**Expanding brake actuator for tractor rear wheels**

**Who needs it, and why**
- A tractor builder needs a mechanical actuator that sits between two lined brake discs and presses them apart when the pedal rod pulls. Each rear wheel has one, as the brakes also steer.

**Performance**
- Clamp force: at least 2.5 kN at 1,500 N of rod pull, even on worn linings and without help from disc drag.
- Spread: at least 6 mm, for 0.8 mm of running clearance and 1.3 mm of wear on each of four linings. Rod travel: at most 22 mm.
- Equal braking forwards and in reverse.
- Releases by itself with lining friction of 0.30 to 0.45.
- Stays closed under 5 g of shaking.
- Survives a 3,600 N rod pull with 1,000 Nm on the brake shaft, without breaking or lasting bend.

**Size**
- Closed thickness over the friction faces: 38 mm at most, with nothing standing beyond them.
- Width across the rod's direction: 210 mm at most.
- Clear centre for shaft and hubs: 60 mm.
- Mass: 5 kg at most, as the fitter holds it in one hand.

**What it fits**
- Linings: 165 mm outside, 91 mm inside. The housing is shimmed to set the running clearance.
- Housing: three lugs, each 12° wide, with inner faces on a 170 mm circle. One is opposite the rod, the others 58.5° to either side of it.
- Rod: pulls radially outwards, through a yoke with a 13 mm slot and a 12 mm pin.

**Environment**
- Dry housing, lining dust, up to 200 °C, no greasing.

**Business**
- 20,000 a year; factory cost aim €35.
- We make farm-machinery parts. Our moulding line has no core making, and one fitter assembles each unit with hand tools and a bench press.

## Design

**1. What the loads come to**

The hard stop sets the clamp force and the stamp sets the strength. Two of the four lined faces rub on this unit, so it takes 500 Nm of the 1,000 Nm. At about 90 mm radius, that is 5.5 kN on a housing lug.

**2. Turning a pull into thickness: balls on ramps**

Two plates lie face to face. Turned against each other, they are spread by balls that climb facing ramps.

Plain sliding ramps would save the balls. With friction of 0.15, the same 35° ramps and linkage would give only 2.1 kN on worn linings, and dust would make that worse. Rolling balls need no grease.

**3. Equal braking both ways: two ears and two links**

One ear pulled directly by the rod is simpler: 1,500 N × 105 mm = 157 Nm. But disc drag then helps one way and opposes the other. At lining friction 0.35, the clamp force would be about 7.7 kN one way and 2.4 kN in reverse, before the springs take their share.

So each plate gets an ear, and two links join the ears to the yoke pin in a flat V. The pull turns the plates in opposite directions. Drag carries one plate's ear stop against a housing lug, and the other plate is dragged on up the ramps. In reverse they swap roles.

The ears stand 41.5° to either side of the rod's direction. They reach 118 mm from the axis, so at the sides they would make the unit 236 mm wide.

**4. A ramp that helps but never locks**

- The balls run on a 124 mm circle, near the middle of the lining's width. Ramps are 35°.
- Drag acts at a mean radius of 65.8 mm. The ramp resists with 62 × tan 35° = 43.4 mm. The brake would lock at friction 43.4 / 65.8 = 0.66, well above 0.45.
- At 25° it would lock at 0.44, inside the lining's range. At 45° the worn clamp force would fall to about 2.2 kN for the same spread.
- A relative turn of 9° gives 62 × 0.157 × tan 35° = 6.8 mm of spread. That covers the clearance and 1.5 mm of wear on each lining.

**5. Link length**

Links of 74 mm between centres make 19.9° with the line of the studs at rest, and 31.4° at full spread. The rod then travels 18.5 mm.

At full spread, 1,500 N on the rod puts 750 / sin 31.4° = 1,440 N in each link. Its lever is 104.5 mm, which gives 151 Nm and 151 / 0.0434 = 3.5 kN. The springs take 0.4 kN, leaving about 3.0 kN before friction at the housing lugs, studs and yoke pin. Links of 85 mm would leave 2.3 kN.

A stamp at rest puts 1,800 / sin 19.9° = 5.3 kN in each link.

**6. Thin plates round the balls**

- Each plate is 18 mm thick, with a 1 mm gap between them. The balls therefore carry the spring preload, and the plates never touch.
- Six 22.225 mm bearing balls share the clamp force. There is 7.4 mm of iron under each pocket. At full spread, a ball still touches its ramp 5.2 mm below the plate's inner face.
- Plates 20 mm thick would close at 41 mm and bring the mass to about 5.3 kg, over both limits.
- Pearlitic grey iron wears well against linings and bears their heat. The cost aim decides two things: both plates come from one pattern, and the ramps are milled straight into the iron. Hardened inserts would add twelve pieces a unit. The price is that the balls bed in a narrow track.

**7. Springs in the bore**

Three springs stand on an 87 mm circle, at the edge of the bore. Their coils leave 68 mm clear for the shaft. Each hooks over a tab in either plate.

At 5 g along the shaft, half the unit needs 2.4 kg × 49 m/s² = 118 N. The springs pull with about 50 N each at rest, 150 N in all.

**8. Links that stay straight while the plates part**

The links lie face to face at the middle plane: 2 × 6.35 = 12.7 mm in the 13 mm slot. As the plates part, each ear moves up to 3.9 mm from that plane. Each link therefore floats 4.15 mm along its stud's shoulder instead of bending.

The studs pass right through the ears to a nut. With ears 3 mm behind the friction face, lock nuts 8 mm high would stand 5 mm beyond it, and the stud ends 7.5 mm. Sinking them below it would leave 6 mm of the ear's 13.5 mm under the nut. So the ears lie 4.5 mm back and carry thin nuts, 4 mm high. Each stud ends flush with its nut, 0.5 mm behind the friction face, and the ear keeps its full 13.5 mm. The price is 1.5 mm more thickness and 0.16 kg on each plate.

In a stamp, 10 kN of preload keeps a stud's shoulder seated. That is about half of what a thin nut of class 05 bears.

**9. Making it**

- **Plate, 40,000 a year:** cast in green sand with one flat parting, 2° of draft and no cores. The friction side is turned and ground; both sides are then milled from that face. Ear and lug lie 4.5 mm behind it, so the tool passes over them.
- **Link, 40,000:** C45 steel, pierced and blanked in a progressive die, holes sized, hardened, tempered and phosphated. It has one thickness, and holes wider than that thickness.
- **Stud, 40,000:** 23MnB4 bolt steel, cold headed, thread and knurl rolled, hardened and tempered to class 10.9, phosphated.
- **Spring, 60,000:** wound and hooked on a wire former, stress relieved, phosphated.
- **Bought:** 22.225 mm balls, and M8 × 1 thin nuts of class 05. These have no lock of their own, and a plastic insert wouldn't bear 200 °C, so punch marks lock them to the stud's thread.

**10. Putting it together**

1. Lay one plate on its friction face and drop in six balls.
2. Lower the other plate onto them, spring seats in line.
3. Hook each spring under the lower tab, then stretch it over the lip of the upper one with a hand tool.
4. Pass a stud through each link, press it into its ear from the inner side, tighten the nut, and punch the thread at three points where stud and nut meet.
5. Check that the links swing and slide, then pull them on a fixture and check spread and return.

The yoke pin joins the free eyes in the tractor.

**11. Check against the brief**

| Target | Verdict |
| --- | --- |
| Clamp 2.5 kN, worn | Not shown: 3.0 kN by calculation, but at friction 0.15 the housing lugs alone take 1,440 N × 0.15 × 85 mm = 18 Nm, or 0.4 kN, and the studs and yoke pin may use up the rest of the margin. Ramps of 33° would win back about 0.3 kN and still spread 6.3 mm; to be settled before release |
| Spread 6 mm, rod travel 22 mm | Met: 6.8 mm, 18.5 mm |
| Equal both ways | Met by the mirrored layout |
| Self-release to 0.45 | Met by calculation: locks at 0.66; dust to be tested |
| Closed at 5 g | Met along the shaft only when cold: 150 N against 118 N. About 35 N of each spring's 50 N is initial tension, and its loss at 200 °C must be worked out. Along the rod not shown: about 45 N of pull would open the unit, which 0.9 kg of rod and yoke gives at 5 g. The builder must tell us their mass; a heavier rod needs its own return spring |
| Stamp with 1,000 Nm | Links met: 76 MPa beside the stud hole, and even three times that at its edge is well under the 490 MPa of tempered C45. Studs met: about 410 MPa in bending, against 940 MPa, which leaves 530 MPa for the nut's preload; 10 kN takes 255 MPa. Ears to be tested: estimated 160 MPa in iron of 250 MPa. Ramps open, as said below |
| Closed thickness 38 mm | Met: 37 mm |
| Nothing beyond the friction faces | Met: nuts and stud ends lie 0.5 mm behind them |
| Width 210 mm | Met: 190 mm |
| Clear centre 60 mm | Met: 68 mm |
| Mass 5 kg | Met: 4.8 kg |
| Linings, lugs, yoke | Linings and yoke met at nominal size, but for 0.5 mm chamfers at the friction face's edges and six spring notches that cut about 4 mm into its inner edge. Lugs not shown: the running fit in their 170 mm circle has yet to be set, with room for a hot plate to grow about 0.3 mm |
| 200 °C, dry, dusty | To be tested, above all the springs' loss of tension and the hold of the punched nuts. Plain carbon wire relaxes well below 200 °C, so the springs need a grade such as silicon-chromium |
| €35 | Not costed; served by one plate pattern, no cores, unhardened ramps and blanked links |

Weak spots still open:
- The unhardened ramps may pass the onset of yield under the balls in a hard stop. The contact pressure must be worked out, and the ramps induction hardened if it would dent them.
- Six balls share the load only as evenly as the pockets are milled, until they bed in. The pockets still need a depth tolerance.

design.py (build123d, millimetres) builds the pieces and their assembly, and ends with product, the parts list, where each made piece names the folder of its shop programs. Its other words: bodies: what moves as one, the first standing still; joins: how the copies of a body hold; joints: a tree, each at 0 in the pose drawn; after: joints that move first; holds_by: the pair that keeps a setting, or hand, or load; stops: copies that meet at the end of a range; couples: gears, screws, belts and cables; followers: pushed along until they touch; springs: their two ends; order: each copy with the way it comes from, and how far; show: about six seconds of the product at work; stands: false if it is held, hung or bolted down; mounted: what a wall, door or bench holds; part_of: the larger machine; yearly: how many are made in a year; spec: the ratings, loads, sizes and flows of such a product; turn: leaves its place by turning.

FILE: design.py
"""Ball-ramp actuator of a tractor's double-disc brake.

Two like plates lie face to face on six balls. Pulling the links turns them against each other,
the balls climb their ramps and spread the plates, and three springs draw them back.
"""
from math import acos, atan2, cos, degrees, radians, sin, tan

from build123d import *


# Plate, of pearlitic grey iron GJL-250; z = 0 is its friction face
FACE_D, RIM_D, BORE_D = 165, 169, 80
PLATE_T, PLATE_GAP = 18, 1
LEDGE_Z = 4.5  # rim, lug and ear begin this far behind the friction face, which hides the nut
STEP_D, STEP_DEPTH = 91, 3.5
MOUTH_D = 86  # the bore flares to this at the step
EDGE_R, CORNER_R, BLEND_R = 1.5, 2, 20
CHAMFER, NOSE_R = 0.5, 0.4
DRAFT, STOCK, PARTING_Z = 2, 2, 8.5  # of the casting

# Ear, stop lug and pilots; angles run from +x
EAR_ANGLE, EAR_CIRCLE_R, EAR_R, PIVOT_R = 228.5, 101, 17, 105
EAR_STOP_ANGLE, EAR_STOP_R = 218, 92
EAR_HOLE_D = 8.5
NUT_PAD_D, SPOT_FACE_D = 18, 22  # cast under the nut, and cut flush with the ear
LUG_STOP_ANGLE, LUG_END_ANGLE = 195, 160
LUG_R, LUG_BACK_R = 95, 50
STOP_ROOT_R = 3  # the cutter's corner at both stops
PILOT_D, PILOT_SPAN, PAD_R = 170, 30, 30  # runs on three lugs of the housing
# One housing lug stands between the stops, hard by the ear's, which is the anchor: the discs' drag then drives the balls higher.
# The 10.5 degrees left to the stop lug are more than this play and the stroke, so it never lands in braking
HOUSING_LUG_SPAN, ANCHOR_PLAY = 12, 0.5

# Balls and ramps
BALL_D, BALL_COUNT = 22.225, 6  # 7/8 in bearing balls
BALL_CIRCLE_R, BALL_ANGLE = 62, 0
POCKET_R, RAMP_ANGLE, RAMP_L = 11.2, 35, 15
STROKE = 9  # degrees of one plate against the other: 0.8 mm of running clearance, and 1.5 mm of wear on each of four linings

# Springs and their seats
SPRING_COUNT, SPRING_CIRCLE_R, SPRING_ANGLE = 3, 43.5, 90
WIRE_D, COIL_D, COILS = 2.3, 18.5, 5.5
COIL_PITCH, SEAM_D = 2.36, 1.2  # the free spring is wound tight, with initial tension; a bead closes the seam between its coils
KNEE_ANGLE, HOOK_ARC = 45, 120  # a knee takes this angle from the coil and from the hook, which gives it a radius of two wires
HOOK_PULL = 0.6  # each saddle holds its hook this far beyond where it lies in the free spring
SEAT_W, NOTCH_D, SEAT_FLARE, SEAT_FLARE_R = 20, 5.5, 30, 15
TAB_ROOT_R, TAB_TIP_R = 46, 40
TAB_Z, LIP_H, RECESS_D = 9.5, 1.5, 26
SADDLE_R, SADDLE_ARC = 1.6, 100  # milled, as it sets the spring's pull

# Link
LINK_L, LINK_W, LINK_T = 74, 14, 6.35
EYE_D, NECK_R = 25, 40
STUD_HOLE_D = 14
YOKE_HOLE_D = 12.2  # clears a 12 mm pin (ISO 2341); the two eyes lie face to face in the 13 mm slot of the tractor's yoke
LINK_ANGLES = (33.5, 30.5)

# Stud and nut
HEAD_D, HEAD_H, HEAD_R = 18, 3, 1
SHOULDER_D, SHOULDER_L, ROOT_R = 13.8, 10.5, 0.25  # the link floats on it, and stays at the middle plane through the whole spread
SHANK_D, SHANK_L = EAR_HOLE_D + 0.015, 10  # its rolled knurl stands 0.1 proud, cuts into the ear and keeps the stud from turning with the nut
THREAD_D, THREAD_PITCH, THREAD_L = 8, 1, 6  # M8 x 1
STUD_L = 17.5  # under the shoulder; it ends flush with the nut, 0.5 behind the friction face
NUT_AF, NUT_H = 13, 4  # thin nut ISO 8675 M8 x 1, locked by punch marks


def polar(r, angle):
    return Vector(r * cos(radians(angle)), r * sin(radians(angle)))


CLOSED = 2 * PLATE_T + PLATE_GAP
MID_Z = CLOSED / 2
SLOPE = tan(radians(DRAFT))
EAR, PIVOT = polar(EAR_CIRCLE_R, EAR_ANGLE), polar(PIVOT_R, EAR_ANGLE)
PILOT_ANGLES = (90, 540 - EAR_STOP_ANGLE + ANCHOR_PLAY + (HOUSING_LUG_SPAN - STROKE) / 2)  # the second runs on the other plate's anchor lug
POCKET_Z = MID_Z + POCKET_R - BALL_D / 2
RAMP_SKEW = STROKE / 4  # a ramp is the chord of its ball's way
SPREAD = BALL_CIRCLE_R * radians(STROKE) * tan(radians(RAMP_ANGLE))
LINK_FLOAT = SHOULDER_L - LINK_T
LINK_ZS = (PLATE_T, PLATE_T + LINK_FLOAT)
COIL_R = (COIL_D - WIRE_D) / 2
TURNS = COILS - 2 * KNEE_ANGLE / 360
HOOK_Z = MID_Z - TURNS * COIL_PITCH / 2  # centre of a hook, which is as round as the coil
SADDLE_Z, SADDLE_PATH_R = HOOK_Z - HOOK_PULL, COIL_R - WIRE_D / 2 + SADDLE_R
BLANK_D = THREAD_D - 0.65 * THREAD_PITCH
ON_BASE = (Align.CENTER, Align.CENTER, Align.MIN)


def corners(sketch, points):
    """The sketch's vertices nearest to the points."""
    return [sketch.vertices().sort_by_distance(point)[0] for point in points]


def drafted(plan, start, end, angle=DRAFT):
    """The plan at z = start, drawn to z = end; it narrows on the way, or widens at a negative angle."""
    base = Plane((0, 0, start), z_dir=(0, 0, end - start))
    with BuildPart() as prism:
        extrude(Pos(0, 0, start) * plan, abs(end - start), dir=base.z_dir)
        draft([face for face in prism.faces() if abs(face.normal_at().Z) < 0.5], base, angle)
    return prism.part


def plate_outline():
    """Rim, stop lug and ear as cast, with stock on the stops and pilots."""
    rim_r, pad_r, spare = RIM_D / 2, PILOT_D / 2 + STOCK, degrees(STOCK / LUG_R)
    lug_tip, lug_end = polar(LUG_R, LUG_STOP_ANGLE + spare), polar(rim_r, LUG_END_ANGLE)
    lug_root, ear_root = polar(pad_r, LUG_STOP_ANGLE + spare), polar(pad_r, EAR_STOP_ANGLE - spare)
    ear_stop = polar(EAR_STOP_R, EAR_STOP_ANGLE - spare)
    way = ear_stop - EAR
    back = degrees(atan2(way.Y, way.X) + acos(EAR_R / way.length))
    front = EAR_ANGLE + degrees(acos((rim_r - EAR_R) / EAR_CIRCLE_R))
    with BuildSketch() as outline:
        with BuildLine():
            RadiusArc(lug_end, lug_tip, -LUG_BACK_R)
            Line(lug_tip, lug_root)
            RadiusArc(lug_root, ear_root, -pad_r)
            Polyline(ear_root, ear_stop, EAR + polar(EAR_R, back))
            CenterArc(EAR, EAR_R, back, front - back)
            Line(EAR + polar(EAR_R, front), polar(rim_r, front))
            ThreePointArc(polar(rim_r, front), (rim_r, 0), lug_end)
        make_face()
        fillet(corners(outline, [lug_root, ear_root]), STOP_ROOT_R)
        fillet(corners(outline, [lug_tip, ear_stop]), CORNER_R)
        with Locations(*[polar(pad_r - PAD_R, angle) for angle in PILOT_ANGLES]):
            Circle(PAD_R)
        pad_ends = [polar(rim_r, angle + side * PILOT_SPAN / 2) for angle in PILOT_ANGLES for side in (-1, 1)]
        fillet(corners(outline, [lug_end, *pad_ends]), BLEND_R)
    return outline.sketch


def bore_outline():
    """The bore with its spring seats; each ends in two notches for the hook."""
    flare = SEAT_W / 2 + TAB_ROOT_R * tan(radians(SEAT_FLARE))
    with BuildSketch() as bore:
        Circle(BORE_D / 2)
        with PolarLocations(0, SPRING_COUNT, SPRING_ANGLE):
            Polygon((0, -flare), (TAB_ROOT_R, -SEAT_W / 2), (TAB_ROOT_R, SEAT_W / 2), (0, flare), align=None)
            with Locations((TAB_ROOT_R, (SEAT_W - NOTCH_D) / 2), (TAB_ROOT_R, (NOTCH_D - SEAT_W) / 2)):
                Circle(NOTCH_D / 2)
        fillet([v for v in bore.vertices() if abs(Vector(v).length - BORE_D / 2) < 0.01], SEAT_FLARE_R)
    return bore.sketch


def rim_cuts():
    """What the cutter takes off the rim: the gap between the stops, and the pads of the pilots."""
    spans = [(LUG_STOP_ANGLE, EAR_STOP_ANGLE)] + [(angle - PILOT_SPAN / 2, angle + PILOT_SPAN / 2) for angle in PILOT_ANGLES]
    with BuildSketch() as cuts:
        for start, end in spans:
            Polygon((0, 0), polar(PIVOT_R, start), polar(PIVOT_R, end), align=None)
        Circle(PILOT_D / 2, mode=Mode.SUBTRACT)
        fillet(corners(cuts, [polar(PILOT_D / 2, angle) for angle in spans[0]]), STOP_ROOT_R)
    return cuts.sketch


def pockets(radius, z):
    """The teardrops that the balls sweep as they climb clockwise."""
    with BuildPart() as pocket:
        with BuildSketch():
            with Locations((RAMP_L / 2, 0)):
                SlotCenterToCenter(RAMP_L, 2 * radius)
            split(bisect_by=Plane.XZ)
        revolve(axis=Axis.X)
    ramp = Pos(0, 0, z) * Rot(Z=-90 - RAMP_SKEW) * Rot(Y=-RAMP_ANGLE) * Rot(X=90)
    return [place * ramp * pocket.part for place in PolarLocations(BALL_CIRCLE_R, BALL_COUNT, BALL_ANGLE)]


def recess():
    """Room for a spring's coil."""
    depth = PLATE_T + STOCK - TAB_Z
    with BuildPart() as room:
        Cone(RECESS_D / 2, RECESS_D / 2 + depth * SLOPE, depth, align=ON_BASE)
        fillet(room.edges().sort_by(Axis.Z)[0], CORNER_R)
    return room.part


def spring_tab():
    """A tab on the +x side, arched like the hook."""
    with BuildSketch() as plan, Locations((TAB_TIP_R, 0)):
        RectangleRounded(TAB_ROOT_R + NOTCH_D / 2 - TAB_TIP_R, SEAT_W - 2 * NOTCH_D, EDGE_R, align=(Align.MIN, Align.CENTER))
    with BuildPart() as tab:
        add(drafted(plan.sketch, PARTING_Z, TAB_Z))
        add(drafted(plan.sketch, PARTING_Z, STEP_DEPTH))
        with Locations(Plane((SPRING_CIRCLE_R, 0, SADDLE_Z), x_dir=(0, 0, 1), z_dir=(1, 0, 0))):
            Cylinder(COIL_R - WIRE_D / 2 + LIP_H, SEAT_W, mode=Mode.INTERSECT)
    return tab.part


def saddle():
    """The groove across that tab; the lip that it leaves keeps the hook on."""
    hook_axis = Axis((0, 0, SADDLE_Z), (1, 0, 0))
    with BuildPart() as groove:
        with BuildSketch(Plane.XZ), Locations((SPRING_CIRCLE_R, SADDLE_Z - SADDLE_PATH_R)):
            Circle(SADDLE_R)
        revolve(axis=hook_axis, revolution_arc=SADDLE_ARC)
    return groove.part.rotate(hook_axis, -SADDLE_ARC / 2)


def plate_casting():
    """The plate as it leaves the sand."""
    outline, bore, tab, rough_pockets = plate_outline(), bore_outline(), spring_tab(), pockets(POCKET_R - STOCK / 2, POCKET_Z + STOCK)
    room, top = recess(), PLATE_T + STOCK
    with BuildPart() as casting:
        # Body with ear and lug, set back round the friction land
        add(drafted(outline, PARTING_Z, top))
        add(drafted(outline, PARTING_Z, -STOCK))
        with BuildSketch(Plane.XZ) as ledge:
            Polygon((FACE_D / 2 - STOCK * SLOPE, -STOCK), (FACE_D, -STOCK), (FACE_D, LEDGE_Z), (FACE_D / 2 + LEDGE_Z * SLOPE, LEDGE_Z), align=None)
            fillet(corners(ledge, [(FACE_D / 2, LEDGE_Z)]), CORNER_R)
        revolve(mode=Mode.SUBTRACT)
        walls = [face for face in casting.faces() if LEDGE_Z + 0.5 < face.center().Z < PARTING_Z]
        fillet([face.edges().sort_by(Axis.Z)[0] for face in walls] + casting.edges().group_by(Axis.Z)[-1], EDGE_R)
        # Pad for the nut
        with Locations(PIVOT + (0, 0, LEDGE_Z - STOCK)):
            Cone(NUT_PAD_D / 2, NUT_PAD_D / 2 + CHAMFER, STOCK, align=ON_BASE)
        # Bore, narrowest at the parting
        add(drafted(bore, PARTING_Z, top, -DRAFT), mode=Mode.SUBTRACT)
        add(drafted(bore, PARTING_Z, -STOCK, -DRAFT), mode=Mode.SUBTRACT)
        with BuildSketch(Plane.XZ):
            Polygon((0, -STOCK), (STEP_D / 2 - STOCK, -STOCK), (MOUTH_D / 2, STEP_DEPTH), (BORE_D / 2, PARTING_Z), (0, PARTING_Z), align=None)
        revolve(mode=Mode.SUBTRACT)
        # Room for the coils, tabs and rough pockets
        with Locations((0, 0, TAB_Z)), PolarLocations(SPRING_CIRCLE_R, SPRING_COUNT, SPRING_ANGLE):
            add(room, mode=Mode.SUBTRACT)
        with PolarLocations(0, SPRING_COUNT, SPRING_ANGLE):
            add(tab)
        add(rough_pockets, mode=Mode.SUBTRACT)
    return casting.part


def make_plate():
    casting, cuts, ramps, groove = plate_casting(), rim_cuts(), pockets(POCKET_R, POCKET_Z), saddle()
    with BuildPart() as plate:
        add(casting)
        # Turned: friction face and step
        split(bisect_by=Plane.XY, keep=Keep.TOP)
        with BuildSketch(Plane.XZ) as step:
            Polygon((0, 0), (STEP_D / 2 + CHAMFER, 0), (STEP_D / 2, CHAMFER), (STEP_D / 2, STEP_DEPTH), (0, STEP_DEPTH), align=None)
            fillet(corners(step, [(STEP_D / 2, STEP_DEPTH)]), NOSE_R)
            Polygon((FACE_D / 2 - CHAMFER, 0), (FACE_D / 2 + CHAMFER, 0), (FACE_D / 2 + CHAMFER, 2 * CHAMFER), align=None)
        revolve(mode=Mode.SUBTRACT)
        # Milled on the inner side: face, stops, pilots, ramps and the hole for the stud
        split(bisect_by=Plane.XY.offset(PLATE_T), keep=Keep.BOTTOM)
        extrude(cuts, PLATE_T, dir=(0, 0, 1), mode=Mode.SUBTRACT)
        add(ramps, mode=Mode.SUBTRACT)
        with Locations(PIVOT + (0, 0, PLATE_T)):
            CounterSinkHole(EAR_HOLE_D / 2, EAR_HOLE_D / 2 + ROOT_R, counter_sink_angle=90)
        # Milled on the friction side: pad of the nut and saddles
        with Locations(PIVOT):
            Cylinder(SPOT_FACE_D / 2, LEDGE_Z, align=ON_BASE, mode=Mode.SUBTRACT)
        with PolarLocations(0, SPRING_COUNT, SPRING_ANGLE):
            add(groove, mode=Mode.SUBTRACT)
    return plate.part


def link_outline():
    with BuildSketch() as outline:
        Rectangle(LINK_L, LINK_W, align=(Align.MIN, Align.CENTER))
        with Locations((0, 0), (LINK_L, 0)):
            Circle(EYE_D / 2)
        fillet([v for v in outline.vertices() if abs(abs(v.Y) - LINK_W / 2) < 0.01], NECK_R)
    return outline.sketch


def make_link():
    with BuildPart() as link:
        extrude(link_outline(), LINK_T)
        with Locations((0, 0, LINK_T)):
            CounterSinkHole(STUD_HOLE_D / 2, STUD_HOLE_D / 2 + ROOT_R, counter_sink_angle=90)
        with Locations((LINK_L, 0, LINK_T)):
            Hole(YOKE_HOLE_D / 2)
    return link.part


def stud_section(thread_d):
    """Half the stud's section; y = 0 is the face of the shoulder that bears on the ear."""
    top, point = SHOULDER_L + HEAD_H, THREAD_PITCH / 2
    with BuildSketch() as section:
        with BuildLine():
            Polyline((0, -STUD_L), (THREAD_D / 2 - point, -STUD_L), (thread_d / 2, point - STUD_L), (thread_d / 2, THREAD_L - STUD_L),
                     (BLANK_D / 2, THREAD_L + point - STUD_L), (SHANK_D / 2, -SHANK_L), (SHANK_D / 2, 0), (SHOULDER_D / 2, 0),
                     (SHOULDER_D / 2, SHOULDER_L), (HEAD_D / 2, SHOULDER_L), (HEAD_D / 2, top), (0, top), close=True)
        make_face()
        fillet(corners(section, [(HEAD_D / 2, top)]), HEAD_R)
        fillet(corners(section, [(SHANK_D / 2, 0), (SHOULDER_D / 2, SHOULDER_L), (HEAD_D / 2, SHOULDER_L)]), ROOT_R)
    return section.sketch


def make_stud():
    with BuildPart() as stud:
        revolve(Plane.XZ * stud_section(THREAD_D))
    return stud.part


def helix(turns, angle):
    """A line round the coil that crosses the middle plane at this angle."""
    height = turns * COIL_PITCH
    return Pos(0, 0, MID_Z - height / 2) * Rot(Z=angle - 180 * turns) * Helix(COIL_PITCH, height, COIL_R)


def spring_path():
    """Hook, knee, coil, knee, hook. Both hooks stand in the plane x = 0, and both knees on the open side of the seat."""
    coil = helix(TURNS, 0)
    hook = [polar(COIL_R, angle) for angle in (KNEE_ANGLE, 90, KNEE_ANGLE + HOOK_ARC)]
    with BuildLine() as path:
        add(coil)
        for end, z, way in ((0, HOOK_Z, -1), (1, CLOSED - HOOK_Z, 1)):
            root, crown, tip = (Vector(0, -way * point.X, z + way * point.Y) for point in hook)
            TangentArc(coil @ end, root, tangent=(coil % end) * way)
            ThreePointArc(root, crown, tip)
    return path.wire()


def make_spring():
    with BuildPart() as spring:
        for path, d in ((spring_path(), WIRE_D), (helix(TURNS - 0.9, 180), SEAM_D)):
            with BuildSketch(Plane(path @ 0, z_dir=path % 0)):
                Circle(d / 2)
            sweep(path=path)
    return spring.part


def make_ball():
    with BuildPart() as ball:
        Sphere(BALL_D / 2)
    return ball.part


def make_nut():
    """z = 0 bears on the ear."""
    corner = NUT_AF / 2 / cos(radians(30))
    with BuildPart() as nut:
        with BuildSketch():
            RegularPolygon(NUT_AF / 2, 6, major_radius=False)
            Circle(THREAD_D / 2, mode=Mode.SUBTRACT)
        extrude(amount=NUT_H)
        with BuildSketch(Plane.XZ):
            Polygon((0, 0), (NUT_AF / 2, 0), (corner + CHAMFER, 2 * CHAMFER), (corner + CHAMFER, NUT_H - 2 * CHAMFER), (NUT_AF / 2, NUT_H),
                    (0, NUT_H), align=None)
        revolve(mode=Mode.INTERSECT)
    return nut.part


if __name__ == "__main__":
    plate, link, stud, spring, ball, nut = make_plate(), make_link(), make_stud(), make_spring(), make_ball(), make_nut()
    sides = (Location((0, 0, 0)), Location((0, 0, CLOSED), (0, 180, 0)))
    assembly = Compound(children=[
        *[side * plate for side in sides],  # Plate
        *[side * Location((PIVOT.X, PIVOT.Y, z), -angle) * link for side, z, angle in zip(sides, LINK_ZS, LINK_ANGLES)],  # Link
        *[side * Location((PIVOT.X, PIVOT.Y, PLATE_T)) * stud for side in sides],  # Stud
        *[side * Location((PIVOT.X, PIVOT.Y, LEDGE_Z), (180, 0, 0)) * nut for side in sides],  # Nut
        *[Location((0, 0, MID_Z)) * place * ball for place in PolarLocations(BALL_CIRCLE_R, BALL_COUNT, BALL_ANGLE)],  # Ball
        *[place * spring for place in PolarLocations(SPRING_CIRCLE_R, SPRING_COUNT, SPRING_ANGLE)],  # Spring
    ])


def vee(turn):
    """The links' angle to the line of the studs, with the plates turned against each other and both free eyes on the yoke pin."""
    return degrees(acos(-polar(PIVOT_R, EAR_ANGLE + turn / 2).X / LINK_L))


def pulled(turn):
    """The joints' values there; the eyes lie together at the middle plane."""
    left, right = (angle - vee(turn) - turn / 2 for angle in LINK_ANGLES)
    lift = (PLATE_GAP + SPREAD * turn / STROKE) / 2 + 0.05
    return {"spread.turn": -turn, "left swing.turn": left, "right swing.turn": right, "left swing.slide": lift, "right swing.slide": lift - LINK_FLOAT}


BALLS = [f"Ball-{n + 1}" for n in range(BALL_COUNT)]
SEATS = {f"Spring-{n + 1}": polar(SPRING_CIRCLE_R, SPRING_ANGLE + n * 360 / SPRING_COUNT) for n in range(SPRING_COUNT)}
CROWN_Z = HOOK_Z - COIL_R
ROD_PULL = 3600  # N, when a foot stamps with 600 N on a 6:1 pedal
LINK_PULL = ROD_PULL / 2 / sin(radians(vee(0)))
ANCHOR_PUSH = 5500  # N on the ear's stop when the wheel skids, at about 1000 Nm on the brake's shaft
SWING = (-248.5, -15)  # a link's direction where its free eye meets the other plate

product = {
    "name": "Tractor disc brake actuator",
    "yearly": 20000,
    "part_of": "tractor disc brake",
    "stands": False,
    "mounted": ["Plate-1"],  # on the lugs of the brake's housing
    "pieces": {
        "Plate": {"folder": "plate", "material": "cast iron", "finish": "cast iron"},
        "Link": {"folder": "link", "material": "steel C45", "finish": "dark grey phosphate"},
        "Stud": {"folder": "stud", "material": "bolt steel 23MnB4", "finish": "dark grey phosphate"},
        "Spring": {"folder": "spring", "material": "spring steel", "finish": "dark grey phosphate"},
        "Ball": {"bought": f"BALL {BALL_D}"},
        "Nut": {"bought": "thin nut ISO 8675 M8x1, class 05", "material": "steel", "finish": "dark grey phosphate",
                "threads": [{"male": False, "d": THREAD_D, "pitch": THREAD_PITCH, "from": [0, 0, 0], "to": [0, 0, NUT_H]}]},
    },
    "bodies": {
        "lower plate": ["Plate-1", "Stud-1", "Nut-1"],
        "upper plate": ["Plate-2", "Stud-2", "Nut-2"],
        "balls": BALLS,  # loose, without a cage, and each also spins as it rolls
        "left link": ["Link-1"],
        "right link": ["Link-2"],
    },
    "joins": [["Stud-1", "Plate-1", "press"], ["Stud-2", "Plate-2", "press"]],
    "joints": [
        # The tractor's discs end this stroke, and the links drive it once its yoke pin joins them
        {"name": "spread", "type": "turn-slide", "on": "lower plate", "moves": "upper plate", "at": [0, 0, MID_Z], "axis": [0, 0, 1],
         "range": {"turn": [-STROKE, 0], "slide": [0, SPREAD]}, "after": {"left swing.slide": LINK_FLOAT}},
        {"name": "climb", "type": "turn-slide", "on": "lower plate", "moves": "balls", "at": [0, 0, MID_Z], "axis": [0, 0, 1],
         "range": {"turn": [-STROKE / 2, 0], "slide": [0, SPREAD / 2]}},
        {"name": "left swing", "type": "turn-slide", "on": "lower plate", "moves": "left link", "at": [PIVOT.X, PIVOT.Y, LINK_ZS[0]], "axis": [0, 0, 1],
         "range": {"turn": [end + LINK_ANGLES[0] for end in SWING], "slide": [0, LINK_FLOAT]}, "holds_by": "load"},
        {"name": "right swing", "type": "turn-slide", "on": "upper plate", "moves": "right link", "at": [-PIVOT.X, PIVOT.Y, CLOSED - LINK_ZS[1]], "axis": [0, 0, -1],
         "range": {"turn": [end + LINK_ANGLES[1] for end in SWING], "slide": [-LINK_FLOAT, 0]}, "holds_by": "load", "after": {"left swing.slide": LINK_FLOAT}},
    ],

    "stops": [
        {"joint": "spread.turn", "at": 0, "between": ["Plate-2", "Ball-1"]},
        *[{"joint": "left swing.turn", "at": end + LINK_ANGLES[0], "between": ["Link-1", "Plate-2"]} for end in SWING],
        *[{"joint": "right swing.turn", "at": end + LINK_ANGLES[1], "between": ["Link-2", "Plate-1"]} for end in SWING],
        {"joint": "left swing.slide", "at": 0, "between": ["Link-1", "Plate-1"]},
        {"joint": "left swing.slide", "at": LINK_FLOAT, "between": ["Link-1", "Stud-1"]},
        {"joint": "right swing.slide", "at": -LINK_FLOAT, "between": ["Link-2", "Plate-2"]},
        {"joint": "right swing.slide", "at": 0, "between": ["Link-2", "Stud-2"]},
    ],
    "couples": [{"follows": "climb.turn", "drive": "spread.turn", "ratio": 0.5, "between": ["Ball-1", "Plate-2"]}],
    "followers": [
        {"joint": "climb.slide", "between": ["Ball-1", "Plate-1"], "toward": -1},
        {"joint": "spread.slide", "between": ["Plate-2", "Ball-1"], "toward": -1},
    ],
    "springs": [{"copy": name, "from": ["lower plate", [seat.X, seat.Y, CROWN_Z]], "to": ["upper plate", [seat.X, seat.Y, CLOSED - CROWN_Z]]} for name, seat in SEATS.items()],
    "order": [
        {"put": ["Plate-1"]},
        {"put": BALLS, "from": [0, 0, 1], "travel": 30},
        {"put": ["Plate-2"], "from": [0, 0, 1], "travel": 30},
        # Each spring is hooked under the lower tab and stretched over the lip of the upper one
        *[{"put": [name], "path": [[-seat.X / 2, -seat.Y / 2, 0], [0, 0, 40]]} for name, seat in SEATS.items()],
        {"put": ["Link-1"], "from": [0, 0, 1], "travel": 20},
        {"put": ["Stud-1"], "from": [0, 0, 1], "travel": 40},
        {"put": ["Nut-1"], "from": [0, 0, -1], "travel": 15},
        {"put": ["Link-2"], "from": [0, 0, -1], "travel": 20},
        {"put": ["Stud-2"], "from": [0, 0, -1], "travel": 40},
        {"put": ["Nut-2"], "from": [0, 0, 1], "travel": 15},
    ],
    "spec": {
        "size": [190, None, CLOSED],
        "grams": 4750,
        # The foot acts through the tractor's 6:1 pedal and rod: 250 N on the pedal clamp with 3.5 kN (worn) to 4.7 kN, which the discs' drag doubles
        "work": [{"drive": "spread.turn", "by": "foot", "out": "spread.slide", "travel": SPREAD}],
        "loads": [{"on": "Link-1", "newtons": LINK_PULL, "way": list(polar(1, -LINK_ANGLES[0]))},
                  {"on": "Link-2", "newtons": LINK_PULL, "way": list(polar(1, 180 + LINK_ANGLES[1]))},
                  {"on": "Plate-1", "newtons": ANCHOR_PUSH, "way": list(polar(1, EAR_STOP_ANGLE + 90)), "at": list(polar(EAR_STOP_R, EAR_STOP_ANGLE) + (0, 0, PLATE_T / 2))}],
    },
    "show": [
        {"move": pulled(0), "seconds": 1},
        {"move": pulled(STROKE), "seconds": 1.2},
        {"move": pulled(0), "seconds": 0.8},
        {"move": pulled(STROKE), "seconds": 1.2},
        {"move": pulled(0), "seconds": 0.8},
        {"move": dict.fromkeys(pulled(0), 0), "seconds": 1},
    ],
}
